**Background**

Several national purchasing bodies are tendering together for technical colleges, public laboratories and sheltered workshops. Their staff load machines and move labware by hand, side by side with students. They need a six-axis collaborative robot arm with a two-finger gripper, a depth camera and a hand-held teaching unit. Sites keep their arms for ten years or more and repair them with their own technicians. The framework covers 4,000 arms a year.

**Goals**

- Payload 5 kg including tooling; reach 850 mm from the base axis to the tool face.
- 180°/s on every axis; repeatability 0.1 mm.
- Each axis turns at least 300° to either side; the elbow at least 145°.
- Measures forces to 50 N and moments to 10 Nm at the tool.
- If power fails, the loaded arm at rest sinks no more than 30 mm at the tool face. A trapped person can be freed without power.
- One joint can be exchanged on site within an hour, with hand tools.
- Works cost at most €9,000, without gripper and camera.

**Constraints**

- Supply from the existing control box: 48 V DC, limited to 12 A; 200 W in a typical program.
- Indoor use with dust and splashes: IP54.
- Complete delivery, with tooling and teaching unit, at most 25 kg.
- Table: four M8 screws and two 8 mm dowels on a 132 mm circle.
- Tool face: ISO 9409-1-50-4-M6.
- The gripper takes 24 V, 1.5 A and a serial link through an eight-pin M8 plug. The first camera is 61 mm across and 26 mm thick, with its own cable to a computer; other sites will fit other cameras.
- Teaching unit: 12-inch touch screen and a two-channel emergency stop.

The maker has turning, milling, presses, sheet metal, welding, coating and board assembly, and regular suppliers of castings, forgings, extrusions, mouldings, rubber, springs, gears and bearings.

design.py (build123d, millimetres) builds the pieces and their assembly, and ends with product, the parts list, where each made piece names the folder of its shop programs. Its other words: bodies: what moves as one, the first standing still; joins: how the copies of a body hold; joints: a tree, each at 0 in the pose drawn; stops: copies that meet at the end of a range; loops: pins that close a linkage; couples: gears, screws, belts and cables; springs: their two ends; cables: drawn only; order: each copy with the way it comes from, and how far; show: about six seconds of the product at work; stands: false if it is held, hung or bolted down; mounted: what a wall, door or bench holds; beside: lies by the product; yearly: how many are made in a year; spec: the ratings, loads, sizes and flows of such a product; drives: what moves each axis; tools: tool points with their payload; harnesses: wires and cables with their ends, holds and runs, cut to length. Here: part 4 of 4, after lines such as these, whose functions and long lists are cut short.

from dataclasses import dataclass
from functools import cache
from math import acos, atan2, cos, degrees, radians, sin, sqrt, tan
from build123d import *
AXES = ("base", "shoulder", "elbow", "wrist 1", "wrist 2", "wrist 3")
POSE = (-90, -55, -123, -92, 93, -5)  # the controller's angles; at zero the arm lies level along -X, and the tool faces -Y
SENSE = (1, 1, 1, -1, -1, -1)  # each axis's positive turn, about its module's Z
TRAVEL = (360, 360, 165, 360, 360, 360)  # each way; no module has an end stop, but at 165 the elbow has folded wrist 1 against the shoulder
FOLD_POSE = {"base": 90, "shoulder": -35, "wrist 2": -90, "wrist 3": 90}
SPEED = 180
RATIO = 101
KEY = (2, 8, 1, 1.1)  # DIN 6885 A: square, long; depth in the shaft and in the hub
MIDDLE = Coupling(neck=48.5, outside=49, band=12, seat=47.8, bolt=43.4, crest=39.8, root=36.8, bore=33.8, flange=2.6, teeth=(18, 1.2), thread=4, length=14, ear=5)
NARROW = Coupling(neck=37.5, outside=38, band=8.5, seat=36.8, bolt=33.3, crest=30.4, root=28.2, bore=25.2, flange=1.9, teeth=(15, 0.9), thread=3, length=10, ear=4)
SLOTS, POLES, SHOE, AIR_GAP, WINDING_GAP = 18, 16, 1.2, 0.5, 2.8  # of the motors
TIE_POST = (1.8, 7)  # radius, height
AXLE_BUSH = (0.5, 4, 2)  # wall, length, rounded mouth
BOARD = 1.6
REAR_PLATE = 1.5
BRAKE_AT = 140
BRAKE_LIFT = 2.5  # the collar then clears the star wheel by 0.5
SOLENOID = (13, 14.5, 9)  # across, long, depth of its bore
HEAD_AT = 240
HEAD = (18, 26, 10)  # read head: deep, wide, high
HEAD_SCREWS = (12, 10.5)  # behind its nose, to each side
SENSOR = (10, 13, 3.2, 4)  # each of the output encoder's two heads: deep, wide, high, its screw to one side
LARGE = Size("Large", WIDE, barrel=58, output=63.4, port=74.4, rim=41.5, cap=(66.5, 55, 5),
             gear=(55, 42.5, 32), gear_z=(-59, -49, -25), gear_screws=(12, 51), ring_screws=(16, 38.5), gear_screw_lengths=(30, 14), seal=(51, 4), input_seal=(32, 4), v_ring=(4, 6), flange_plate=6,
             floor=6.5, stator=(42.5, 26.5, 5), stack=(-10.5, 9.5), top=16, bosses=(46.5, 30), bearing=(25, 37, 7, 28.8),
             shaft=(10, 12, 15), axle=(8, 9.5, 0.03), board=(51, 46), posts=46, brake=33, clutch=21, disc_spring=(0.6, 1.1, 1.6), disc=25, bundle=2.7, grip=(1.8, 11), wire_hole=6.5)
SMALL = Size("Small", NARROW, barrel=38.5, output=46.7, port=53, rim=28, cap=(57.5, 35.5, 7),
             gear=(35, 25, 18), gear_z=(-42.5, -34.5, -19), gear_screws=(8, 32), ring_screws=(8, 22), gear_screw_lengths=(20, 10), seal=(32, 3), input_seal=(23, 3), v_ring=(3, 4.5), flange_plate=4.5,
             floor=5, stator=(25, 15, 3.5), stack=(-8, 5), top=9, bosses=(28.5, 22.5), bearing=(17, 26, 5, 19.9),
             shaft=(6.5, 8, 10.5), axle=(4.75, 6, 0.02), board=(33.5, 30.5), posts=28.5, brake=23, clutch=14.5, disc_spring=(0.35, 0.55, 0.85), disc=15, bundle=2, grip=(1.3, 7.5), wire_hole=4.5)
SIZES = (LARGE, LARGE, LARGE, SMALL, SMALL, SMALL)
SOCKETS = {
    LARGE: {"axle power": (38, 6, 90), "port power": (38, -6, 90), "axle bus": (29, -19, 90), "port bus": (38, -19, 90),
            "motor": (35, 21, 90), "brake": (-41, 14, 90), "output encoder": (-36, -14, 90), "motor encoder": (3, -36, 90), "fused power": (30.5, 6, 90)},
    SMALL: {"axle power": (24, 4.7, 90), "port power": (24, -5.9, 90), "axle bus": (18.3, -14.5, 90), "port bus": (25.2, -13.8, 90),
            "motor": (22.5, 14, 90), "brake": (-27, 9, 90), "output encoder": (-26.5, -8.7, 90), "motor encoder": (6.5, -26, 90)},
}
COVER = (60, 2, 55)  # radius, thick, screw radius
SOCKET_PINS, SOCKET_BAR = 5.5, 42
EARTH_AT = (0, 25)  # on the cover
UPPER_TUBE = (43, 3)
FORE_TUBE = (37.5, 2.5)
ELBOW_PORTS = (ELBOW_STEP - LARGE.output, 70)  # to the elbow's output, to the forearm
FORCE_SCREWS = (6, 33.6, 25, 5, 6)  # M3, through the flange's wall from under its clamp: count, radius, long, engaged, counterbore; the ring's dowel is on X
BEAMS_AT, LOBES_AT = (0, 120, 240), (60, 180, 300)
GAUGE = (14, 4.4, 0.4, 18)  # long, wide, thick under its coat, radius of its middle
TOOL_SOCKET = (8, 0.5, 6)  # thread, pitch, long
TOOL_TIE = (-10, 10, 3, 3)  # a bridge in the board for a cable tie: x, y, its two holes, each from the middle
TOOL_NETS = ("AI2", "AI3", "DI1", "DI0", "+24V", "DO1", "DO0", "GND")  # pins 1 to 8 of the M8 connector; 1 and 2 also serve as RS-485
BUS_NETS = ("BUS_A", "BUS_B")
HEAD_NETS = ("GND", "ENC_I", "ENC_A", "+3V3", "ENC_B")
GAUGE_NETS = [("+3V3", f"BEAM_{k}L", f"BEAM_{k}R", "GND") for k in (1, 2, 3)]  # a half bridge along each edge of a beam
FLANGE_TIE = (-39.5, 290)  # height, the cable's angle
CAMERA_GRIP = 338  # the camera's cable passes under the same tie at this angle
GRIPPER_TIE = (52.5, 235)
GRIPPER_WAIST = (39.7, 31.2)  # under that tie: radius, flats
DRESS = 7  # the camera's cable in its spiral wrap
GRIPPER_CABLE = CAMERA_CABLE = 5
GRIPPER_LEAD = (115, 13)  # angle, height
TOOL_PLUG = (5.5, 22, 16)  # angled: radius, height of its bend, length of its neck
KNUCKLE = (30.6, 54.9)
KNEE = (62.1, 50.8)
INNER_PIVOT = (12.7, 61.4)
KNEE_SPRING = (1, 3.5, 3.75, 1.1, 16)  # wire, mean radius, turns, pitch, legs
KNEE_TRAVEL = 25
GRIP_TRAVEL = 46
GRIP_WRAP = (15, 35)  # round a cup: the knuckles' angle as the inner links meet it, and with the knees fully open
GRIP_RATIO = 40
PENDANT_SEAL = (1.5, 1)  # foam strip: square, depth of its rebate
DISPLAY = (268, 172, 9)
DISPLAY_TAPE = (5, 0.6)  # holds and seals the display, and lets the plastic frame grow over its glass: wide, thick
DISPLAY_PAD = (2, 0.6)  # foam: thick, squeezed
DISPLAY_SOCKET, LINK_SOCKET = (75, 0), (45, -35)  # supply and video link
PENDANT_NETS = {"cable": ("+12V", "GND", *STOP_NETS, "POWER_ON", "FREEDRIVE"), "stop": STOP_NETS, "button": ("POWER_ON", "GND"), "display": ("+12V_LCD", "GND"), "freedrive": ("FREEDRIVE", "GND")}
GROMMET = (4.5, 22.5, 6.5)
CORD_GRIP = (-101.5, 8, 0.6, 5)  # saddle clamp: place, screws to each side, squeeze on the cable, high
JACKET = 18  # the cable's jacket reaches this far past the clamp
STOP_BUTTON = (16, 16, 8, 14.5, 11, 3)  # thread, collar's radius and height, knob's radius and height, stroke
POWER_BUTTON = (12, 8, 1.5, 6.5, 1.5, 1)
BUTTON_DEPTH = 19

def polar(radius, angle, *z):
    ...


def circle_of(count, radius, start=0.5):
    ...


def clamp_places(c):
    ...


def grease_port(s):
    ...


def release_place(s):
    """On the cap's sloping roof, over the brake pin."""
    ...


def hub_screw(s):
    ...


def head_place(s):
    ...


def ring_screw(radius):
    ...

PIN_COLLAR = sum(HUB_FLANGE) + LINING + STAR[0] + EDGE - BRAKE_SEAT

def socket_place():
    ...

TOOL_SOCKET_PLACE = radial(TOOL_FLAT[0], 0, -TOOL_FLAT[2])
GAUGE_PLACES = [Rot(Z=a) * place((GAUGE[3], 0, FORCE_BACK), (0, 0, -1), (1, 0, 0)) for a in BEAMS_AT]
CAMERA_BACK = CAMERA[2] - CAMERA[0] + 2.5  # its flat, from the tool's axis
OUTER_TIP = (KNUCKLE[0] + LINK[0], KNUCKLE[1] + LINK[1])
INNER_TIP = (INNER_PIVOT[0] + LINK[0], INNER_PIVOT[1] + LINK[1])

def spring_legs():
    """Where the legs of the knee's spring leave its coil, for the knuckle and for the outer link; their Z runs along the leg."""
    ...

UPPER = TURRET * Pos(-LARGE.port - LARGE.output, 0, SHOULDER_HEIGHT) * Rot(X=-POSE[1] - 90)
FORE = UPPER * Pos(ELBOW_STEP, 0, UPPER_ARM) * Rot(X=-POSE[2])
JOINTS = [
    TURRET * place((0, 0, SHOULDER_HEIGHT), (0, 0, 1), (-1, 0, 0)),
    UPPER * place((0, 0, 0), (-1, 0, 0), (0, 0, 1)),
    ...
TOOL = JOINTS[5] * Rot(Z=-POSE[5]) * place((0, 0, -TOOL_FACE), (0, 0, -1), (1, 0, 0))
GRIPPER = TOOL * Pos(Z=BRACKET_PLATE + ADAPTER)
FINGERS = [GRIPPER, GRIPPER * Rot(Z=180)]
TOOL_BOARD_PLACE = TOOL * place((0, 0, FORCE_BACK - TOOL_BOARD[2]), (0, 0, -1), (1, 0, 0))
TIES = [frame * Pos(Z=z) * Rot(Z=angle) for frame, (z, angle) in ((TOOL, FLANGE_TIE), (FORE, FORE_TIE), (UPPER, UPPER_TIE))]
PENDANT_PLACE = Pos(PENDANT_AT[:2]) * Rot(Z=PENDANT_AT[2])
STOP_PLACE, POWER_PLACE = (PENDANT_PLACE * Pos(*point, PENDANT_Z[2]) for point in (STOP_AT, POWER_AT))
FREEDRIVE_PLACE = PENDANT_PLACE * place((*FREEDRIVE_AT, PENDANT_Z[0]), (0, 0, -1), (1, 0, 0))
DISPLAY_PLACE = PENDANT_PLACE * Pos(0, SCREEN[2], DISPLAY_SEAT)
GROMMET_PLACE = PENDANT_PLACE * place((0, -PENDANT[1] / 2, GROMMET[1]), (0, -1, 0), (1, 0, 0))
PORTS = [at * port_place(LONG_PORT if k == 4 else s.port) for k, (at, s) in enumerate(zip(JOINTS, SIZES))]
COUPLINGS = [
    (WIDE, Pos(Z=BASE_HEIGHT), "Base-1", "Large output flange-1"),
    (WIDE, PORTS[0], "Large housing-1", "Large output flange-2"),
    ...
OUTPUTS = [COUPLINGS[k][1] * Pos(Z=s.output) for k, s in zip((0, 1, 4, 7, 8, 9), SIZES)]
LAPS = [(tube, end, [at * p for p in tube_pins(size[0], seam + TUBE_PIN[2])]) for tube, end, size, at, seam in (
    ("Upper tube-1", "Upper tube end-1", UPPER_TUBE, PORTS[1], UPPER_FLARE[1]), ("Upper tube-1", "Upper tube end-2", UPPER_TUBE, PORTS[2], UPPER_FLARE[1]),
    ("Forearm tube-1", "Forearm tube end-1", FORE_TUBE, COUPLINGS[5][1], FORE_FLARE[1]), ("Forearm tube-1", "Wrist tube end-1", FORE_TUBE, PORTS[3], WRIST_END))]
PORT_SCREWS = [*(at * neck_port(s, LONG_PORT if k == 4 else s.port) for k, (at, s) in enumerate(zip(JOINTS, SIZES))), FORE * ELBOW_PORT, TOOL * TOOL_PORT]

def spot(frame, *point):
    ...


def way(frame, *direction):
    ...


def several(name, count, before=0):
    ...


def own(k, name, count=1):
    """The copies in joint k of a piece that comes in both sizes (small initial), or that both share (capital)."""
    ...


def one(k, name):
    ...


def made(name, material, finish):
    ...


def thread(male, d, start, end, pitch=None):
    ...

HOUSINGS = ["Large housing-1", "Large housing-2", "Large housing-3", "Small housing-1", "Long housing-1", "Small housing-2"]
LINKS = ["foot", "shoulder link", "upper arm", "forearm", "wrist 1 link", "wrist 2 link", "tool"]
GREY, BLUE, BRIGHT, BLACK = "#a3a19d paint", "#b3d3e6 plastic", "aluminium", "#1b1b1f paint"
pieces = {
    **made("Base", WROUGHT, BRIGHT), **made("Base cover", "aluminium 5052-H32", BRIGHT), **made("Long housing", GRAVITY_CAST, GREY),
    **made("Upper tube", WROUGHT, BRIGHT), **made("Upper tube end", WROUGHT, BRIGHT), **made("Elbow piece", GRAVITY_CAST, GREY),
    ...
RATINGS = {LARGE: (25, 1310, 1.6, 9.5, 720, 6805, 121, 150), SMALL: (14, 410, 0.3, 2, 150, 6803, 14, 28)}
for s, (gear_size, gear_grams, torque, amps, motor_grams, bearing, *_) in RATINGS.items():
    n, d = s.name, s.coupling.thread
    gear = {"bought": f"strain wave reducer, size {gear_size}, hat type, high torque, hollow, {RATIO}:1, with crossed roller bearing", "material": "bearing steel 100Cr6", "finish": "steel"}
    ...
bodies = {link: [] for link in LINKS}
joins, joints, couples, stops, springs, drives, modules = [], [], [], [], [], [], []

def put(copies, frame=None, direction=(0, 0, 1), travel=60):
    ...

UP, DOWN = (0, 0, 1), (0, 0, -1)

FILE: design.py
for k, (axis, s, at, housing) in enumerate(zip(AXES, SIZES, JOINTS, HOUSINGS)):
    count, ring_count = s.gear_screws[0], s.ring_screws[0]
    inner, outer = own(k, "bearing inner ring", 2), own(k, "bearing outer ring", 2)
    keys, linings = own(k, "Shaft key", 2), own(k, "friction ring", 2)
    shaft, hub, flange, axle, plate, board = (one(k, name) for name in ("motor shaft", "brake hub", "output flange", "hollow axle", "bearing plate", "drive board"))
    # The outputs of base and shoulder face the foot, so that their housings turn.
    case, driven = (LINKS[k + 1], LINKS[k]) if k < 2 else (LINKS[k], LINKS[k + 1])
    bodies[case] += [housing, plate, board, *outer, *own(k, "gear screw", count), *own(k, "Plate screw", 4), *own(k, "Read head screw", 2), *own(k, "Sensor screw", 2),
                     *(copy for name in ("Board standoff", "Cap standoff", "Cap washer", "Cap screw") for copy in own(k, name, 3)),
                     *(one(k, name) for name in ("cap", "gasket", "stator", "winding", "wave spring", "flexspline", "output bearing outer ring", "output seal", "input seal", "rear plate", "wire grommet", "Thermal pad",
                                                 "Read head", "output sensor", "Brake solenoid", "Brake spring", "Solenoid nut", "Brake bush", "Grease screw", "Port screw", "Release cover"))]
    bodies[driven] += [flange, axle, *own(k, "flange screw", ring_count), *(one(k, name) for name in ("circular spline", "output bearing inner ring", "slide ring", "axle bush", "encoder ring", "Ring screw"))]
    bodies[f"{axis} rotor"] = [shaft, hub, *inner, *keys, *linings, *(one(k, name) for name in (
        "rotor", "wave generator", "shaft circlip", "axle seal", "star wheel", "clutch spring", "retaining ring", "encoder hub", "encoder disc", "Hub screw"))]
    bodies[f"{axis} brake pin"] = [one(k, "Brake pin")]
    # The front bearing is bonded in and takes the wave generator's thrust both ways; the rear one floats under the wave spring.
    joins += [[copy, seat, "glue"] for copy, seat in (
        (one(k, "stator"), housing), (outer[0], housing), (one(k, "rotor"), shaft), (one(k, "encoder disc"), one(k, "encoder hub")), (one(k, "Thermal pad"), plate), (one(k, "gasket"), housing))]
    joins += [[copy, seat, "press"] for copy, seat in (
        (inner[0], shaft), (inner[1], shaft), (axle, flange), (one(k, "axle bush"), axle), (one(k, "Brake bush"), plate),
        (one(k, "output seal"), housing), (one(k, "input seal"), housing), (one(k, "axle seal"), shaft))]
    joins += [[one(k, "wire grommet"), one(k, "rear plate"), "snap"], [one(k, "retaining ring"), hub, "snap"], [one(k, "Release cover"), one(k, "cap"), "snap"], [one(k, "shaft circlip"), shaft, "snap"]]
    # The star wheel is the plate of a dry slip clutch: the disc spring, on the flat of its curve, presses both bronze rings on it with 280 N (small: 68 N).
    # At a friction of 0.2 to 0.3 the joint slips at 205 to 305 Nm (35 to 53). It holds the outstretched, loaded arm down to 0.12, and stays under the gear's 370 Nm (70) up to 0.36.

    sense, first = SENSE[k], FOLD_POSE if axis == "elbow" else {}
    joints += [
        {"name": axis, "type": "hinge", "on": LINKS[k], "moves": LINKS[k + 1], "at": spot(at, 0, 0, s.gear_z[1]), "axis": way(at, 0, 0, sense),
         "range": [-TRAVEL[k] - POSE[k], TRAVEL[k] - POSE[k]], "after": {f"{name} brake": BRAKE_LIFT for name in (axis, *first)} | first},
        {"name": f"{axis} motor", "type": "hinge", "on": case, "moves": f"{axis} rotor", "at": spot(at, 0, 0, 0), "axis": way(at, 0, 0, sense)},
        {"name": f"{axis} brake", "type": "slide", "on": case, "moves": f"{axis} brake pin", "at": spot(at, *polar(s.brake, BRAKE_AT, s.board_top)), "axis": way(at, *UP), "range": [0, BRAKE_LIFT]},
    ]
    couples.append({"follows": f"{axis} motor", "drive": axis, "ratio": -RATIO if k < 2 else RATIO, "between": [one(k, "wave generator"), one(k, "circular spline")], "unit": True})
    stops += [{"joint": f"{axis} brake", "at": 0, "between": [one(k, "Brake pin"), plate]},
              {"joint": f"{axis} brake", "at": BRAKE_LIFT, "between": [one(k, "Brake pin"), one(k, "Brake solenoid")]}]
    springs.append({"copy": one(k, "Brake spring"), "from": [case, spot(at, *polar(s.brake, BRAKE_AT, s.rear_z - SOLENOID[1]))],
                    "to": [f"{axis} brake pin", spot(at, *polar(s.brake, BRAKE_AT, s.pin_z + PIN_COLLAR))]})
    drives.append({"joint": axis, "by": [one(k, "stator"), one(k, "rotor")], "rated": RATINGS[s][-2], "peak": RATINGS[s][-1], "speed": SPEED, "brake": True})

    # The solenoid floats in the rear plate and centres itself on its pin; its nut is tightened last. Then the magnet's gap is set, and its screw tightened.
    # The two heads cancel the magnet's run-out and the axle's sway; what error is left is measured against the motor's encoder over one turn, and stored on the drive board.
    modules.append([
        {"group": f"{axis} shaft", "steps": [put(shaft), put(one(k, "rotor"), at), put([inner[0], outer[0]], at, DOWN), put([inner[1], outer[1]], at)]},
        {"group": f"{axis} plate", "steps": [put(plate), put(one(k, "Brake bush"), at, UP, 20)]},
        {"group": f"{axis} output", "steps": [put(flange), put(axle, at), put(one(k, "axle bush"), at, DOWN, 30)]},
        {"group": f"{axis} code disc", "steps": [put(one(k, "encoder hub")), put(one(k, "encoder disc"), at), put(one(k, "Hub screw"), at * hub_screw(s), UP, 30)]},
        {"group": f"{axis} magnet", "steps": [put(one(k, "encoder ring")), put(one(k, "Ring screw"), OUTPUTS[k] * ring_screw(0), UP, 10)]},
        {"group": f"{axis} rear plate", "steps": [put(one(k, "rear plate")), put(one(k, "output sensor"), at, DOWN), put(own(k, "Sensor screw", 2), at)]},
        {"group": f"{axis} joint", "steps": [
            put(housing), put(one(k, "Port screw"), at, UP, 20), put([one(k, "stator"), one(k, "winding")], at, UP, 90), put(f"@{axis} shaft", at, UP, 130), put(one(k, "wave spring"), at),
            put(f"@{axis} plate", at), put(own(k, "Plate screw", 4), at), put(one(k, "input seal"), at, DOWN),
            *({"put": [key], "path": [way(at, KEY[2] + 0.2, 0, 0), way(at, 0, 0, side * 60)]} for key, side in zip(keys, (-1, 1))),
            put([one(k, name) for name in ("flexspline", "wave generator", "circular spline", "output bearing inner ring", "output bearing outer ring")], at, DOWN), put(own(k, "gear screw", count), at, DOWN),
            *(put(one(k, name), at, DOWN) for name in ("shaft circlip", "axle seal", "output seal", "slide ring")), put(f"@{axis} output", at, DOWN, 120),
            put(own(k, "flange screw", ring_count), at, DOWN),
            put(one(k, "Grease screw"), at * grease_port(s), UP, 10),
            *(put(copy, at) for copy in (hub, linings[0], one(k, "star wheel"), linings[1])),
            *(put(one(k, name), at) for name in ("clutch spring", "retaining ring", "Thermal pad", "drive board")), put(f"@{axis} code disc", at),
            {"put": [one(k, "Read head")], "path": [way(at, *polar(4.5, HEAD_AT, 0)), way(at, 0, 0, 50)]}, put(own(k, "Read head screw", 2), at),
            put(own(k, "Board standoff", 3), at), put(f"@{axis} magnet", at), put([one(k, name) for name in ("Brake solenoid", "Brake pin", "Brake spring")], at),
            put(f"@{axis} rear plate", at), put(own(k, "Cap standoff", 3), at), put(one(k, "Solenoid nut"), at)]},
    ])

bodies["foot"] += ["Base-1", "Base cover-1", *several("Cover screw", 5), "Earth nut-1", "Arm socket-1"]
bodies["upper arm"] += ["Upper tube-1", "Upper arm tie-1", *several("Upper tube end", 2), *several("Tube pin", 4)]
bodies["forearm"] += ["Elbow piece-1", "Forearm tube end-1", "Forearm tube-1", "Forearm tie-1", "Wrist tube end-1", *several("Tube pin", 4, 4), "Port screw-7"]
gauges, plate_screws = several("Strain gauge", len(BEAMS_AT)), several("Tool plate screw", len(LOBES_AT))
bodies["tool"] += ["Tool flange-1", "Force sensor flexure-1", *gauges, *several("Force sensor screw", FORCE_SCREWS[0]), *several("Force sensor dowel", 2), "Port screw-8",
                   "Tool plate-1", "Tool plate seal-1", *plate_screws, "Recess plug-1",
                   "Tool board-1", "Tool socket-1", "Tool plug-1", "Strap-1", "Flange tie-1", "Gripper tie-1", "Tool dowel-1", *several("Tool standoff", 3), *several("Tool board screw", 3), "Camera bracket-1", "Camera-1",
                   "Camera glass-1", *several("Camera screw", 2), "Gripper adapter-1", *several("Adapter screw", 4), "Gripper body-1", *several("Gripper screw", 4)]
# The tubes are bonded to their ends with epoxy, in a fixture that clocks both ends by their notches, and pinned while it is wet; it also fills and seals the pins.
bonding = []
for k, (tube, tube_end, places) in enumerate(LAPS):
    tube_dowels = several("Tube pin", 2, 2 * k)
    joins += [[tube_end, tube, "glue"], *([dowel, tube_end, "press"] for dowel in tube_dowels)]
    bonding.append([put(dowel, at, UP, 12) for dowel, at in zip(tube_dowels, places)])
joins += [[gauge, "Force sensor flexure-1", "glue"] for gauge in gauges]
joins += [["Force sensor dowel-2", "Force sensor flexure-1", "press"], *([copy, "Tool plate-1", "press"] for copy in ("Force sensor dowel-1", "Tool dowel-1", "Recess plug-1"))]
joins += [["Strap-1", "Camera bracket-1", "tie"], ["Gripper tie-1", "Gripper body-1", "tie"],
          ["Flange tie-1", "Tool flange-1", "tie"], ["Forearm tie-1", "Forearm tube-1", "tie"], ["Upper arm tie-1", "Upper tube-1", "tie"]]

closings = []  # for each coupling: both halves of the clamp, with greased flanks; their screws, tightened in turn; the band, stretched on and captive between the two necks
for k, (c, at, rim, collar) in enumerate(COUPLINGS):
    size, number = ("Small", k - 6) if c is NARROW else ("Large", k)
    screws = several(f"{size} coupling screw", 2, 2 * number)
    size, number = ("Forearm", 0) if c is MIDDLE else (size, number)
    halves, band, places = several(f"{size} clamp", 2, 2 * number), f"{size} flat ring-{number + 1}", [at * half for half in clamp_places(c)]
    next(copies for copies in bodies.values() if rim in copies).extend([*halves, *screws, band])
    joins += [[half, flange, "clamp"] for half in halves for flange in (rim, collar)]
    closings.append([*(put(copy, half, (0, 1, 0)) for copies in (halves, screws) for copy, half in zip(copies, places)), {"put": [band], "in_place": "opened"}])

finger_parts, knees = [], ("right knee", "left knee")
for k, (side, at) in enumerate(zip(("right", "left"), FINGERS)):
    crank, stop_pin, spring = (f"{name}-{k + 1}" for name in ("Knuckle", "Knee stop pin", "Knee spring"))
    linkage = {f"{side} knuckle": [crank, spring], f"{side} outer link": [f"Outer link-{k + 1}", *several("Outer link pin", 2, 2 * k), stop_pin],
               f"{side} guide": [f"Inner link-{k + 1}", f"Inner link pin-{k + 1}"], f"{side} finger": [f"Finger-{k + 1}", f"Finger pad-{k + 1}"]}
    bodies |= linkage
    finger_parts += [copy for copies in linkage.values() for copy in copies]
    wrapping = {**dict.fromkeys((*AXES, knees[1 - k]), 0), "grip": GRIP_WRAP[1]}  # a knee opens fully only when its knuckle has swung in
    hinge = lambda name, on, moves, point, sense=1: {"name": name, "type": "hinge", "on": on, "moves": moves, "at": spot(at, 0, *point), "axis": way(at, sense, 0, 0)}
    joints += [{**hinge("left grip" if k else "grip", "tool", f"{side} knuckle", KNUCKLE), **({} if k else {"range": [0, GRIP_TRAVEL], "after": dict.fromkeys(knees, 0)})},
               {**hinge(knees[k], f"{side} knuckle", f"{side} outer link", KNEE, -1), "range": [0, KNEE_TRAVEL], "after": wrapping},
               hinge(f"{side} guide pivot", "tool", f"{side} guide", INNER_PIVOT), hinge(f"{side} finger pivot", f"{side} outer link", f"{side} finger", OUTER_TIP)]
    stops += [{"joint": knees[k], "at": angle, "between": [stop_pin, crank]} for angle in (0, KNEE_TRAVEL)]
    first, last = (spot(at * leg, 0, 0, KNEE_SPRING[4]) for leg in spring_legs())
    springs.append({"copy": spring, "from": [f"{side} knuckle", first], "to": [f"{side} outer link", last]})
bodies["gripper worm"] = ["Gripper worm-1"]
joints.append({"name": "grip motor", "type": "hinge", "on": "tool", "moves": "gripper worm", "at": spot(GRIPPER, 0, 0, KNUCKLE[1]), "axis": way(GRIPPER, *UP)})
couples += [{"follows": "grip motor", "drive": "grip", "ratio": GRIP_RATIO, "between": ["Gripper worm-1", "Knuckle-1"], "unit": True},
            {"follows": "left grip", "drive": "grip motor", "ratio": 1 / GRIP_RATIO, "between": ["Knuckle-2", "Gripper worm-1"], "unit": True}]
drives.append({"joint": "grip", "by": ["Gripper body-1", "Gripper worm-1"], "rated": 13, "peak": 27, "speed": 75, "brake": True})
loops = [{"between": [f"{side} finger", f"{side} guide"], "at": spot(at, 0, *INNER_TIP), "axis": way(at, 1, 0, 0)} for side, at in zip(("right", "left"), FINGERS)]

FLOOR = Location()
order = [
    *(group for module in modules for group in module),
    {"group": "upper tube", "steps": [put("Upper tube-1"), put("Upper tube end-1", PORTS[1], DOWN), put("Upper tube end-2", PORTS[2], DOWN), *bonding[0], *bonding[1]]},
    {"group": "forearm tube", "steps": [put("Forearm tube-1"), put("Forearm tube end-1", FORE, DOWN), put("Wrist tube end-1", FORE), *bonding[2], *bonding[3]]},
    # The gauges are bonded and cured on the bare flexure; the finished flange is calibrated with weights, and its matrix stored on the tool board.
    {"group": "flexure", "steps": [put("Force sensor flexure-1"), put("Force sensor dowel-2", TOOL, DOWN, 20), put(gauges, TOOL, DOWN, 20)]},
    {"group": "tool flange", "steps": [put("Tool plate-1"), put(["Force sensor dowel-1", "Tool plate seal-1"], TOOL, DOWN, 20), put("@flexure", TOOL, DOWN), put(plate_screws, TOOL, DOWN),
                                       put(several("Tool standoff", 3), TOOL, DOWN), put("Tool board-1", TOOL, DOWN), put(several("Tool board screw", 3), TOOL, DOWN),
                                       put("Tool flange-1", TOOL, DOWN), put(several("Force sensor screw", FORCE_SCREWS[0]), TOOL, DOWN),
                                       put(["Tool socket-1", "Port screw-8"], TOOL * TOOL_SOCKET_PLACE, UP, 20)]},
    {"group": "camera", "steps": [put("Camera bracket-1"), put(["Camera-1", "Camera glass-1"], TOOL, (-1, 0, 0), 20), put(several("Camera screw", 2), TOOL, (1, 0, 0), 150)]},
    {"group": "base cover", "steps": [put("Base cover-1"), put("Cover screw-5", FLOOR, DOWN, 15), put("Earth nut-1", FLOOR, UP, 15)]},
    put("Base-1"), put("Arm socket-1", socket_place(), UP, 30),
    put("@base joint", FLOOR), *closings[0], put("Cover seal-1", FLOOR, DOWN, 20), put("@base cover", FLOOR, DOWN, 20), put(several("Cover screw", 4), FLOOR, DOWN, 15),
    put("@shoulder joint", PORTS[0]), *closings[1],
    put("@upper tube", PORTS[1]), *closings[2],
    put("@elbow joint", PORTS[2], DOWN), *closings[3],
    put("Elbow piece-1", JOINTS[2], DOWN), *closings[4], put("Port screw-7", PORT_SCREWS[6], UP, 20),
    put("@forearm tube", FORE), *closings[5],
    put("@wrist 1 joint", PORTS[3], DOWN), *closings[6],
    put("@wrist 2 joint", PORTS[4], DOWN), *closings[7],
    put("@wrist 3 joint", PORTS[5], DOWN), *closings[8],
    put("@tool flange", TOOL), *closings[9],
    # The plugs have passed the open holes of the rear plates; each slit grommet is now closed round its wires and pushed in.
    *(put(one(k, "wire grommet"), at, UP, 25) for k, at in enumerate(JOINTS)),
    *(step for k, at in enumerate(JOINTS) for step in (put(one(k, "gasket"), at), put(one(k, "cap"), at), put(own(k, "Cap washer", 3), at, UP, 25), put(own(k, "Cap screw", 3), at, UP, 25),
                                                          put(one(k, "Release cover"), at * release_place(SIZES[k]), UP, 25))),
    put(["Recess plug-1", "Tool dowel-1"], TOOL), put("@camera", TOOL), put("Gripper adapter-1", TOOL), put(several("Adapter screw", 4), TOOL),
    put(["Gripper body-1", "Gripper worm-1", *finger_parts], TOOL),
    put(several("Gripper screw", 4), TOOL, UP, 150), put("Tool plug-1", TOOL * TOOL_SOCKET_PLACE, UP, 20),
    {"put": ["Strap-1", "Flange tie-1", "Gripper tie-1", "Forearm tie-1", "Upper arm tie-1"], "in_place": "tied"},
]

# ---------------------------------------------------------------- pendant
pieces |= {
    **made("Pendant frame", "PC-ABS", BLUE), **made("Pendant back", "PC-ABS", "#a3a19d plastic"), **made("Pendant board", "FR4", "green plastic"),
    "Display": {"bought": "12 inch touch display with serial video link, 12 V 8 W", "material": "glass", "finish": "#d6ced2 plastic", "grams": 780},
    "Display tape": {"bought": f"double-sided self-adhesive acrylic foam tape {DISPLAY_TAPE[0]} x {DISPLAY_TAPE[1]}", "material": "foam", "finish": "black rubber"},
    "Display pad": {"bought": f"self-adhesive foam pad 6 x {DISPLAY_PAD[0]}", "material": "foam", "finish": "black rubber"},
    "Grommet": {"bought": f"strain relief grommet with bend guard, for {GROMMET[2]} mm cable", "material": "rubber EPDM", "finish": "black rubber"},
    **{name: {"bought": f"thread-forming Torx screw for plastics, 3 x {length}", "material": "mild steel S235", "finish": "zinc steel", "threads": [thread(True, 3, (0, 0, 0), (0, 0, -length), -1.1)]}
       for name, length in (("Pendant screw", 12), ("Pendant board screw", 8), ("Cord grip screw", 12))},
    "Cord grip": {"bought": f"saddle cable clamp for {GROMMET[2]} mm cable, holes {2 * CORD_GRIP[1]} apart", "material": "PA6", "finish": "black plastic"},
    "Pendant seal": {"bought": f"self-adhesive closed-cell foam strip {PENDANT_SEAL[0]} x {PENDANT_SEAL[0]}", "material": "foam", "finish": "black rubber"},
}
buttons = []
for name, size, at, unit, collar, knob in (
        ("Stop", STOP_BUTTON, STOP_PLACE, "sealed emergency stop switch, 16 mm, latching, two NC contacts, 24 V 2 A", "#e8c020 plastic", "#d03a30 plastic"),
        ("Power", POWER_BUTTON, POWER_PLACE, "sealed push button switch, 12 mm, white, one NO contact, 24 V 1 A", "white plastic", "white plastic"),
        ("Freedrive", POWER_BUTTON, FREEDRIVE_PLACE, "sealed push button switch, 12 mm, black, one NO contact, 24 V 1 A", "black plastic", "black plastic")):
    pieces |= {f"{name} switch": {"bought": unit, "material": "PA6", "finish": collar, "threads": [thread(True, size[0], (0, 0, 0), (0, 0, -10), 1)]},
               f"{name} knob": {"bought": unit, "material": "PA6", "finish": knob},
               f"{name} nut": {"bought": f"panel nut M{size[0]} x 1", "material": "brass C360", "finish": "nickel", "threads": [thread(False, size[0], (0, 0, 0), (0, 0, 3), 1)]}}
    bodies[f"{name.lower()} knob"] = [f"{name} knob-1"]
    joints.append({"name": f"{name.lower()} button", "type": "slide", "on": "foot", "moves": f"{name.lower()} knob", "at": spot(at, 0, 0, 0), "axis": way(at, *DOWN), "range": [0, size[5]]})
    buttons += [put([f"{name} switch-1", f"{name} knob-1"], at, UP, 30), put(f"{name} nut-1", at, DOWN, 30)]
joins += [["Display tape-1", "Pendant frame-1", "glue"], ["Display-1", "Display tape-1", "glue"], ["Pendant seal-1", "Pendant frame-1", "glue"], *([pad, "Pendant back-1", "glue"] for pad in several("Display pad", 4))]
order += [
    {"group": "pendant front", "steps": [put("Pendant frame-1"), put("Display tape-1", FLOOR, DOWN, 30), put("Display-1", FLOOR, DOWN, 30), *buttons[:4], put("Pendant seal-1", FLOOR, DOWN, 30)]},
    {"group": "pendant", "steps": [put("Pendant back-1"), put("Pendant board-1", FLOOR), put(several("Pendant board screw", 4), FLOOR), put(several("Display pad", 4), FLOOR), *buttons[4:],
                                   put("Grommet-1", FLOOR), put("Cord grip-1", FLOOR), put(several("Cord grip screw", 2), FLOOR), put("@pendant front", FLOOR), put(several("Pendant screw", 6), FLOOR, DOWN, 40)]},
    put("@pendant", FLOOR, (-1, 0, 0)),
]

# ---------------------------------------------------------------- wiring
# 48 V, limited to 12 A, from the control box (left out) enters by the arm socket, and passes from drive board to drive board on red and black wires:
#   through base and shoulder on two of 0.5 mm2 a pole and along the upper arm on AWG16, with 15 A plugs; through the elbow board's slow 5 A fuse on AWG20,
#   and through each small board's slow 4 A fuse on AWG22 or AWG24, with 6 A plugs. The bus passes beside them on a twisted black and white pair.
# Through the axles the wires are fine-stranded, in slippery PTFE, and lie loose and slack, not laid up; they are tied with every joint at zero, and so twist by its travel each way.
#   Over the straight stretch alone, from base to wrist 3, that is 2380, 2600, 1000, 2720, 3420 and 3420 degrees a metre; their wires bear 2605, 2605, 2550, 2990, 3440 and 3440.
# When either channel of the pendant's stop switch opens, the box slows the arm, with its braking resistor across the 48 V, and then cuts it; the brake pins drop.
# Each drive board has a surge diode, and step-down converters for 12 V (gates) and 3.3 V (controllers, encoders). A second controller on it checks both encoders and the currents,
# and by itself can switch off the gates' 12 V and the brake's coil. On it:
#   J5, the three-phase bridge, feeds the motor (large 9.5 A, 11.8 at peak; small 2 A, 2.7 at peak);
#   J6, two low-side switches in series, lifts the brake pin with 48 V for 0.1 s (0.67 A, 1.6 N), and holds it at a quarter of that by pulsing;
#   J7 reads the output encoder, and J8 the motor encoder.
# The tool board makes 0, 12 or 24 V for the tool socket and the gripper, behind an electronic circuit breaker of 1.5 A, and its own 3.3 V, which also feeds the force sensor's six half bridges on J3 (10 mA).
# The camera takes 5 V, 0.7 A from its computer by USB.
# The pendant takes 12 V, 0.7 A from the control box by its own cable, whose screened 100 ohm pair runs straight to the display.
POWER_WIRE = [(2, "0.5 mm2"), (2, "0.5 mm2"), (1, "AWG16"), (1, "AWG20"), (1, "AWG22"), (1, "AWG24"), (1, "AWG24")]  # into each joint, and the tool: wires a pole, size
POWER_AMPS = (12, 12, 12, 4.5, 3.5, 2.2, 0.9)
BUS_WIRE, PENDANT_WIRE, FINE_WIRE, GAUGE_WIRE = "AWG26 PTFE flex", "AWG26 flex", "AWG30 PTFE", "AWG32 PTFE"
TOOL_COLOURS = ("white", "brown", "green", "yellow", "grey", "pink", "blue", "red")


def spots(frame, *points):
    return [spot(frame, *point) for point in points]


def socket(k, ref, **more):
    return {"board": one(k, "drive board"), "ref": ref, **more}


def end(copy, by, frame, at, out, row=None, **more):
    return {"on": copy, "by": by, "at": spot(frame, *at), "out": way(frame, *out), **({"row": way(frame, *row)} if row else {}), **more}


def leads(name, after, first, second, run, wires, **more):
    """Wires from pin to like pin: net, size and colour, amps."""
    return {"name": name, "after": after, "ends": {"a": first, "b": second}, "runs": [{"via": ["a", *run, "b"], **more}],
            "wires": [[net, f"a.{pin + 1}", f"b.{pin + 1}", wire, amps] for pin, (net, wire, amps) in enumerate(wires)]}


def twisted(*via):
    return {"via": list(via), "cover": "twisted"}


def board_side(k, side, tag):
    """One end of a wire set, by the axle or by the side port: its two plugs, the tie behind them, and its way out of the joint."""
    s, at, axle = SIZES[k], JOINTS[k], side == "axle"
    tie = (0, 0, s.rear_z + REAR_PLATE + s.grip[1] - 2) if axle else (s.board[1] + s.bundle + 0.5, 0, s.plate_top + TIE_POST[1] / 2)
    ends, runs = {}, []
    for name, ref in zip(("power", "bus"), ("J1", "J3") if axle else ("J2", "J4")):
        plug, ref = ("fused power", "J9") if AXES[k] == "elbow" and ref == "J1" else (f"{side} {name}", ref)
        x, y, _ = SOCKETS[s][plug]
        ends[f"{tag} {name}"] = socket(k, ref, keyed="a marker sleeve, in or out")
        runs.append(twisted(f"{tag} {name}", TAILS[s][plug], spot(at, (x + tie[0]) / 2, y / 2, s.rear_z + (13 if axle else 7)), tag))
    hold = {tag: {"tie": one(k, "wire grommet" if axle else "bearing plate"), "at": spot(at, *tie), "along": way(at, *UP)}}
    if axle:
        hold[tag]["after"] = one(k, "wire grommet")
    elif AXES[k] != "elbow":  # tied while the port is open; the elbow's end first passes the tube
        hold[tag]["after"] = own(k, "Plate screw", 4)[0]
    return ends, hold, runs, spots(at, (0, 0, s.ring_z), (0, 0, s.flange_z - AXLE_BUSH[2])) if axle else []


def arm_wires(k, first, second):
    """Power and bus into joint k, or the tool; first and second are the pins of +48V, GND, BUS_A and BUS_B."""
    count, size = POWER_WIRE[k]
    power = [(net, f"{size} PTFE flex {colour}", POWER_AMPS[k] / count, count) for net, colour in (("+48V_OUT>+48V" if k > 2 else "+48V", "red"), ("GND", "black"))]
    bus = [(net, f"{BUS_WIRE} {colour}", 0.05, 1) for net, colour in zip(BUS_NETS, ("white", "black"))]
    return [[net, a, b, wire, amps] for (net, wire, amps, wires), a, b in zip(power + bus, first, second) for _ in range(wires)]


def board_pins(tag):
    return [f"{tag} {pin}" for pin in ("power.2", "power.1", "bus.1", "bus.2")]


def wire_set(k, name, after, first, second, length, between=()):
    """From joint k - 1 to joint k; only a set that passes no axle is laid up."""
    (ends, hold, runs, out), (far_ends, far_hold, far_runs, back) = board_side(k - 1, first, "in"), board_side(k, second, "out")
    via = ["in", length, *out, *between, *back[::-1], "out"]
    return {"name": name, "after": after, "ends": ends | far_ends, "holds": hold | far_hold, "runs": [*runs, via if out or back else twisted(*via), *far_runs],
            "wires": arm_wires(k, board_pins("in"), board_pins("out"))}


# Free lengths under a cap
TAILS = {LARGE: {"axle power": 52, "fused power": 46, "axle bus": 50, "port power": 58, "port bus": 50, "motor": 70, "brake": 15, "output encoder": 23, "motor encoder": 42},
         SMALL: {"axle power": 36, "axle bus": 38, "port power": 40, "port bus": 45, "motor": 62, "brake": 13, "output encoder": 15, "motor encoder": 38}}
harnesses = []
for k, (axis, s, at) in enumerate(zip(AXES, SIZES, JOINTS)):
    after, name, side = one(k, "Solenoid nut"), axis.capitalize(), s.board[1] + s.bundle + 1
    (mx, my, _), (bx, by, _) = (SOCKETS[s][socket_name] for socket_name in ("motor", "brake"))
    (phase, pitch), amps = ("AWG18 silicone", 2.5) if s is LARGE else ("AWG24 flex", 1.5), RATINGS[s][3]
    toward = (Vector(bx, by) - Vector(polar(s.brake, BRAKE_AT))).normalized()
    harnesses += [
        leads(f"{name} motor leads", one(k, "stator"), end(one(k, "winding"), "lead", at, (s.stator[0] - WINDING_GAP, 0, s.stack[1] + 2), (1, 0, 0), (0, 1, 0), pitch=pitch), socket(k, "J5", after=after),
              [TAILS[s]["motor"], *spots(at, (side, 0.5 * my, s.board_z), ((side + mx) / 2, 0.75 * my, s.rear_z + 7))],
              [(net, f"{phase} {colour}", amps) for net, colour in zip("UVW", ("blue", "yellow", "green"))]),
        leads(f"{name} brake leads", after, end(one(k, "Brake solenoid"), "lead", at, Vector(polar(s.brake, BRAKE_AT, s.rear_z - 3)) + toward * SOLENOID[0] / 2, toward, UP, pitch=1),
              socket(k, "J6"), [TAILS[s]["brake"]], [("+48V_F", f"{FINE_WIRE} red", 0.17), ("BRAKE", f"{FINE_WIRE} black", 0.17)]),
        leads(f"{name} encoder leads", after, end(one(k, "output sensor"), "lead", at, (s.sensor_x - SENSOR[0] / 2, -4, s.rear_z - 2), (-1, 0, 0), (0, 1, 0), pitch=1),
              socket(k, "J7"), [TAILS[s]["output encoder"]],
              [(net, f"{FINE_WIRE} {colour}", 0.03) for net, colour in (("+3V3", "red"), ("GND", "black"), ("SSI_CLK", "yellow"), ("SSI_DATA", "white"))]),
        leads(f"{name} read head leads", after, end(one(k, "Read head"), "lead", at * head_place(s), (HEAD[0] - 4, 0, HEAD[2]), UP, (1, 0, 0), pitch=1), socket(k, "J8"),
              [TAILS[s]["motor encoder"], spot(at * head_place(s), HEAD_SCREWS[0], HEAD_SCREWS[1], HEAD[2] + 8)],
              [(net, f"{FINE_WIRE} {colour}", 0.03) for net, colour in zip(HEAD_NETS, ("black", "green", "yellow", "red", "white"))]),
    ]

ends, hold, runs, out = board_side(0, "axle", "out")
harnesses.append({
    "name": "Base wire set", "after": "@base joint",
    "ends": {**ends, "inlet": end("Arm socket-1", "solder", socket_place(), (0, 0, -14), DOWN, pins={str(pin + 1): spot(socket_place(), *point, -14) for pin, point in enumerate(circle_of(6, SOCKET_PINS))}),
             "earth": end("Cover screw-5", "ring M3", FLOOR, (*EARTH_AT, 0.5 + COVER[1]), (0, -1, 0), UP)},
    "holds": {**hold, "bar": {"tie": "Arm socket-1", "at": spot(socket_place(), 0, 4.6, 3 - SOCKET_BAR), "along": way(socket_place(), *UP)}},
    "runs": [*runs, ["out", 220, *out, [0, 0, 66], [0, -14, 48], "bar", 26, "inlet"], ["inlet", 110, [20, 10, 25], "earth"]],
    "wires": [*arm_wires(0, [f"inlet.{pin}" for pin in (1, 2, 4, 5)], board_pins("out")), ["PE", "inlet.3", "earth.1", "AWG16 silicone green-yellow"]]})
harnesses += [
    wire_set(1, "Shoulder wire set", "@shoulder joint", "port", "axle", 225, spots(JOINTS[0], (49, 12, 10), (46, 34, 6), (45, 30, -8), (49, 12, -4), (56, 1, 0))),
    wire_set(2, "Upper arm wire set", "@elbow joint", "port", "port", 375, [spot(at, 0, 0, -8) for at in PORTS[1:3]]),
    wire_set(3, "Forearm wire set", "@wrist 1 joint", "axle", "port", 540, [*spots(FORE, (-21, 0, 0), (0, 0, ELBOW_PORTS[1])), *spots(JOINTS[3], (55, 0, -6), (36, 0, -2))]),
    wire_set(4, "Wrist 1 wire set", "@wrist 2 joint", "axle", "port", 175, spots(JOINTS[4], (39, 0, -2), (35, 8, -6), (33, 6, 5))),
    wire_set(5, "Wrist 2 wire set", "@wrist 3 joint", "axle", "port", 145, spots(JOINTS[5], (39, 0, -2), (35, 8, -6), (33, 6, 5))),
]
ends, hold, runs, out = board_side(5, "axle", "in")
tool_socket = lambda ref: {"board": "Tool board-1", "ref": ref}
harnesses += [
    {"name": "Wrist 3 wire set", "after": "@wrist 3 joint", "ends": {**ends, "tool": tool_socket("J1")},
     "holds": {**hold, "bridge": {"tie": "Tool board-1", "at": spot(TOOL_BOARD_PLACE, *TOOL_TIE[:2], BOARD + SMALL.grip[0]), "along": way(TOOL_BOARD_PLACE, 0, 1, 0)}},
     "runs": [*runs, ["in", 135, *out, *spots(TOOL_BOARD_PLACE, (-5, -1, 19), (-13, -3, 14), (-15, -1, 7)), "bridge"],
              twisted("bridge", 52, *spots(TOOL_BOARD_PLACE, (-10, 20, 10), (1, 18, 19)), "tool")],
     "wires": arm_wires(6, board_pins("in"), [f"tool.{pin}" for pin in (2, 1, 3, 4)])},
    leads("Tool socket leads", "Tool socket-1", end("Tool socket-1", "lead", TOOL * TOOL_SOCKET_PLACE, (0, 0, -TOOL_SOCKET[2]), DOWN, (0, 1, 0), pitch=0.9),
          {**tool_socket("J2"), "fitted_in_place": True}, [34],
          [(net, f"AWG26 PTFE {colour}", 1.5 if net in ("+24V", "GND") else 0.05) for net, colour in zip(TOOL_NETS, TOOL_COLOURS)]),
    {"name": "Force sensor leads", "after": "Tool board-1",
     "ends": {"board": {**tool_socket("J3"), "fitted_in_place": True},
              **{f"gauge {k + 1}": end(gauge, "lead", TOOL * at, (-GAUGE[0] / 2 + 2, 0, GAUGE[2]), (-0.8, 0, 0.6), (0, 1, 0), pitch=1) for k, (gauge, at) in enumerate(zip(gauges, GAUGE_PLACES))}},
     "holds": {"hole": {"at": spot(TOOL_BOARD_PLACE, 0, 0, BOARD), "along": way(TOOL_BOARD_PLACE, *UP)}},
     "runs": [*([f"gauge {k + 1}", 17, "hole"] for k in range(len(gauges))), ["hole", 22, spot(TOOL_BOARD_PLACE, -4, -4, 12), "board"]],
     "wires": [[net, f"gauge {k + 1}.{pin + 1}", f"board.{len(nets) * k + pin + 1}", f"{GAUGE_WIRE} {colour}", 0.004]
               for k, nets in enumerate(GAUGE_NETS) for pin, (net, colour) in enumerate(zip(nets, ("red", "green", "white", "black")))]},
]

# Outside the tool: the gripper's cable is looped up and tied to the flange; the loop stays under wrist 2, so that the tool turns all round
def round_tool(*points):
    return spots(TOOL, *(polar(*point) for point in points))


CAMERA_TAIL = ((-5, 68, -46), (-0.75, 0.65, 0.15))  # where the camera's cable leaves the tool, and its way
harnesses += [
    {"name": "Gripper cable", "after": "Tool plug-1",
     "ends": {"gripper": end("Gripper body-1", "lead", GRIPPER, polar(NARROW.neck, *GRIPPER_LEAD), polar(1, GRIPPER_LEAD[0] + 50, 0)),
              "plug": end("Tool socket-1", "M8 8", TOOL * TOOL_SOCKET_PLACE, (0, -TOOL_PLUG[2], TOOL_PLUG[1]), (0, -1, 0), drawn="Tool plug-1")},
     "holds": {name: {"by": "Flange tie-1", "at": spot(TOOL, *polar(NARROW.neck + GRIPPER_CABLE / 2, angle, FLANGE_TIE[0])), "along": way(TOOL, *polar(0.9, angle + lean, 0.42))}
               for name, angle, lean in (("up", FLANGE_TIE[1], 99), ("down", FLANGE_TIE[1] - 180, -99))},
     "runs": [["gripper", 225, *round_tool((45, 170, 32), (43, 225, 34), (43, 275, 24), (42, 308, -8)), "up"],
              ["up", 140, *round_tool((44, 250, -49), (47, 200, -52), (44, 150, -49)), "down", 92, *round_tool((54, 55, -30)), "plug"]],
     "cables": [{"kind": "8x0.14 robot cable", "d": GRIPPER_CABLE, "from": "gripper", "to": "plug",
                 "cores": [[net, str(pin + 1), str(pin + 1), colour, 1.5 if net in ("+24V", "GND") else 0.05] for pin, (net, colour) in enumerate(zip(TOOL_NETS, TOOL_COLOURS))]}]},
    {"name": "Camera cable",
     "ends": {"camera": end("Camera-1", "USB-C", TOOL, (-CAMERA_BACK, -6, 26), (0.8, 0, 0.6), (0, 1, 0)),
              "computer": {"by": "open", "body": "tool", "at": spot(TOOL, *CAMERA_TAIL[0]), "out": way(TOOL, *-Vector(CAMERA_TAIL[1]))}},
     # Two ties take any pull before it reaches the plug.
     "holds": {name: {"by": f"{name.capitalize()} tie-1", "at": spot(TOOL, *polar(radius + CAMERA_CABLE / 2, angle, z)), "along": way(TOOL, *polar(0.9, angle + 90, fall))}
               for name, radius, z, angle, fall in (("gripper", GRIPPER_WAIST[0], *GRIPPER_TIE, -0.15), ("flange", NARROW.neck, FLANGE_TIE[0], CAMERA_GRIP, -0.7))},
     "runs": [["camera", 72, *round_tool((52, 200, 53)), "gripper", 132, *round_tool((47, 285, 42), (43, 318, 14), (41, 324, -18)), "flange"],
              ["flange", 118, *round_tool((48, 10, -49), (60, 60, -44)), "computer"]],
     "cables": [{"kind": "USB cable", "d": CAMERA_CABLE, "colour": "white", "from": "camera", "to": "computer", "amps": 0.7}]},
]

pendant_socket = lambda ref: {"board": "Pendant board-1", "ref": ref, "keyed": "a marker sleeve with its socket's number"}
# Net, where it ends, colour, amps. Over 4.5 m the 0.34 mm2 supply cores lose 0.33 V.
pendant_cores = [*((net, f"board.{pin + 1}", colour, 0.7 if pin < 2 else 0.05) for pin, (net, colour) in enumerate(zip(PENDANT_NETS["cable"], TOOL_COLOURS))),
                 ("LINK_P", "link.1", "orange", 0.01), ("LINK_N", "link.2", "violet", 0.01), ("SCREEN", "link.3", "black", 0.01)]
pendant_wires = lambda name, amps, *colours: [(net, f"{PENDANT_WIRE} {colour}", amps) for net, colour in zip(PENDANT_NETS[name], colours)]
harnesses += [
    leads("Stop leads", "Grommet-1", pendant_socket("J2"), end("Stop switch-1", "solder", STOP_PLACE, (0, -7.3, 3 - BUTTON_DEPTH), (0, -1, 0), (1, 0, 0), pitch=2), [110],
          pendant_wires("stop", 0.05, "yellow", "yellow", "orange", "orange")),
    leads("Power button leads", "Grommet-1", pendant_socket("J3"), end("Power switch-1", "solder", POWER_PLACE, (0, -5.3, 3 - BUTTON_DEPTH), (0, -1, 0), (1, 0, 0), pitch=2), [110],
          pendant_wires("button", 0.01, "white", "black")),
    leads("Freedrive leads", "Grommet-1", pendant_socket("J5"), end("Freedrive switch-1", "solder", FREEDRIVE_PLACE, (5.3, 0, 3 - BUTTON_DEPTH), (1, 0, 0), (0, 1, 0), pitch=2), [105],
          pendant_wires("freedrive", 0.01, "green", "black")),
    leads("Display leads", "Grommet-1", pendant_socket("J4"), end("Display-1", "JST PH 2", DISPLAY_PLACE, (*DISPLAY_SOCKET, -DISPLAY[2] - 2.6), (-1, 0, 0), (0, 1, 0)), [90],
          pendant_wires("display", 0.7, "red", "black"), cover="twisted"),
    {"name": "Pendant cable", "after": "Grommet-1",
     "ends": {"board": {**pendant_socket("J1"), "fitted_in_place": True}, "jacket": {"by": "strip", "at": spot(PENDANT_PLACE, 0, CORD_GRIP[0] + JACKET, GROMMET[1]), "along": way(GROMMET_PLACE, *UP)},
              "link": end("Display-1", "DF13 3", DISPLAY_PLACE, (*LINK_SOCKET, -DISPLAY[2] - 2.6), (-1, 0, 0), (0, 1, 0), fitted_in_place=True),
              "box": {"by": "open", "at": spot(GROMMET_PLACE, 25, -18, 120), "out": way(GROMMET_PLACE, -0.6, 0, -0.8)}},
     "holds": {"grip": {"by": "Cord grip-1", "at": spot(PENDANT_PLACE, 0, CORD_GRIP[0], GROMMET[1]), "along": way(GROMMET_PLACE, *UP)}},
     "runs": [["board", 72, "jacket", JACKET, "grip", 140, spot(GROMMET_PLACE, 0, 0, 30), "box"], twisted("link", 95, spot(PENDANT_PLACE, 2, -45, 22), "jacket")],
     "wires": [[net, to, f"jacket.{pin + 1}", f"{'AWG22 flex' if pin < 2 else PENDANT_WIRE} {colour}", amps] for pin, (net, to, colour, amps) in enumerate(pendant_cores)],
     "cables": [{"kind": "11x0.14 hybrid cable with a screened twisted pair", "d": GROMMET[2], "from": "jacket", "to": "box",
                 "cores": [[net, str(pin + 1), str(pin + 1), colour + " 0.34 mm2" * (pin < 2), amps] for pin, (net, _, colour, amps) in enumerate(pendant_cores)]}]},
]
# From the tool on, the camera's cable belongs to the user's computer: in a spiral wrap, it hangs in a loop and lies along the arm
# The loop has 250 mm to spare: while it is fitted, the user's program must keep wrist 3 within half a turn of this pose, and wrists 1 and 2 within a quarter.
dress = [("tool", TOOL, CAMERA_TAIL[0]), ("wrist 2 link", TOOL, (-25, 108, -29)), ("wrist 2 link", TOOL, (-36, 156, -9)), ("wrist 2 link", TOOL, (-31, 175, -27)),
         ("wrist 1 link", TOOL, (8, 170, -78)), ("forearm", FORE, (37, 27, 430)), ("forearm", FORE, (30, 44, 375)), ("forearm", TIES[1], (FORE_TUBE[0] + DRESS / 2, 0, 0)),
         ("forearm", FORE, (40, 16, 230)), ("forearm", FORE, (53, 0, 75)),
         ("forearm", FORE, (44, 0, -15)), ("forearm", FORE, (0, -10, -58)), ("upper arm", UPPER, (55, 65, 410)), ("upper arm", UPPER, (12, 62, 345)), ("upper arm", UPPER, (10, 47, 260)),
         ("upper arm", UPPER, (-8, 50, 170)), ("upper arm", TIES[2], (UPPER_TUBE[0] + DRESS / 2, 0, 0)), ("upper arm", UPPER, (-42, 63, 75)),
         ("shoulder link", FLOOR, (-185, 99, 131)), ("foot", FLOOR, (-160, 94, 61)), ("foot", FLOOR, (-124, 77, 4))]
trail = [Vector(spot(frame, *point)) for _, frame, point in dress]
cables = [{"d": 7, "finish": "#d4d6d6 plastic", "through": [[body, spot(FLOOR, here), way(FLOOR, (after - before).normalized())]
                                                           for (body, *_), before, here, after in zip(dress, trail[:1] + trail, trail, trail[1:] + trail[-1:])]}]

product = {
    "name": "Six-axis collaborative robot arm",
    "yearly": 4000,
    "pieces": pieces,
    "bodies": bodies,
    "joins": joins,
    "joints": joints,
    "couples": couples,
    "loops": loops,
    "stops": stops,
    "springs": springs,
    "drives": drives,
    "tools": [{"on": "Tool plate-1", "at": spot(TOOL, 0, 0, 0), "payload_kg": 5}],
    "harnesses": harnesses,
    "cables": cables,
    "order": order,
    "show": [
        {"move": {f"{axis} brake": BRAKE_LIFT for axis in AXES}, "seconds": 0.2},
        {"move": {"base": 20, "shoulder": -45, "elbow": 18, "wrist 1": 27, "wrist 2": -3, "wrist 3": 25}, "seconds": 1.3},
        {"move": {"grip": GRIP_WRAP[0]}, "seconds": 0.3},
        {"move": {"grip": GRIP_WRAP[1], **dict.fromkeys(knees, KNEE_TRAVEL)}, "seconds": 0.5},
        {"move": {"base": 95, "shoulder": -35, "elbow": 45, "wrist 1": -10, "wrist 3": -80}, "seconds": 1.5},
        {"move": {"wrist 2": 80, "wrist 1": 30}, "seconds": 1},
        {"move": dict.fromkeys((*AXES, "grip", *knees), 0), "seconds": 1.8},
    ],
    "stands": False,
    "mounted": ["Base-1"],
    "beside": ["Pendant back-1"],
    "spec": {"grams": 21100, "volts": 48, "watts": 200, "ip": 54, "mates": [["Base-1", "PCD 132"], ["Tool plate-1", "PCD 50"]]},
}
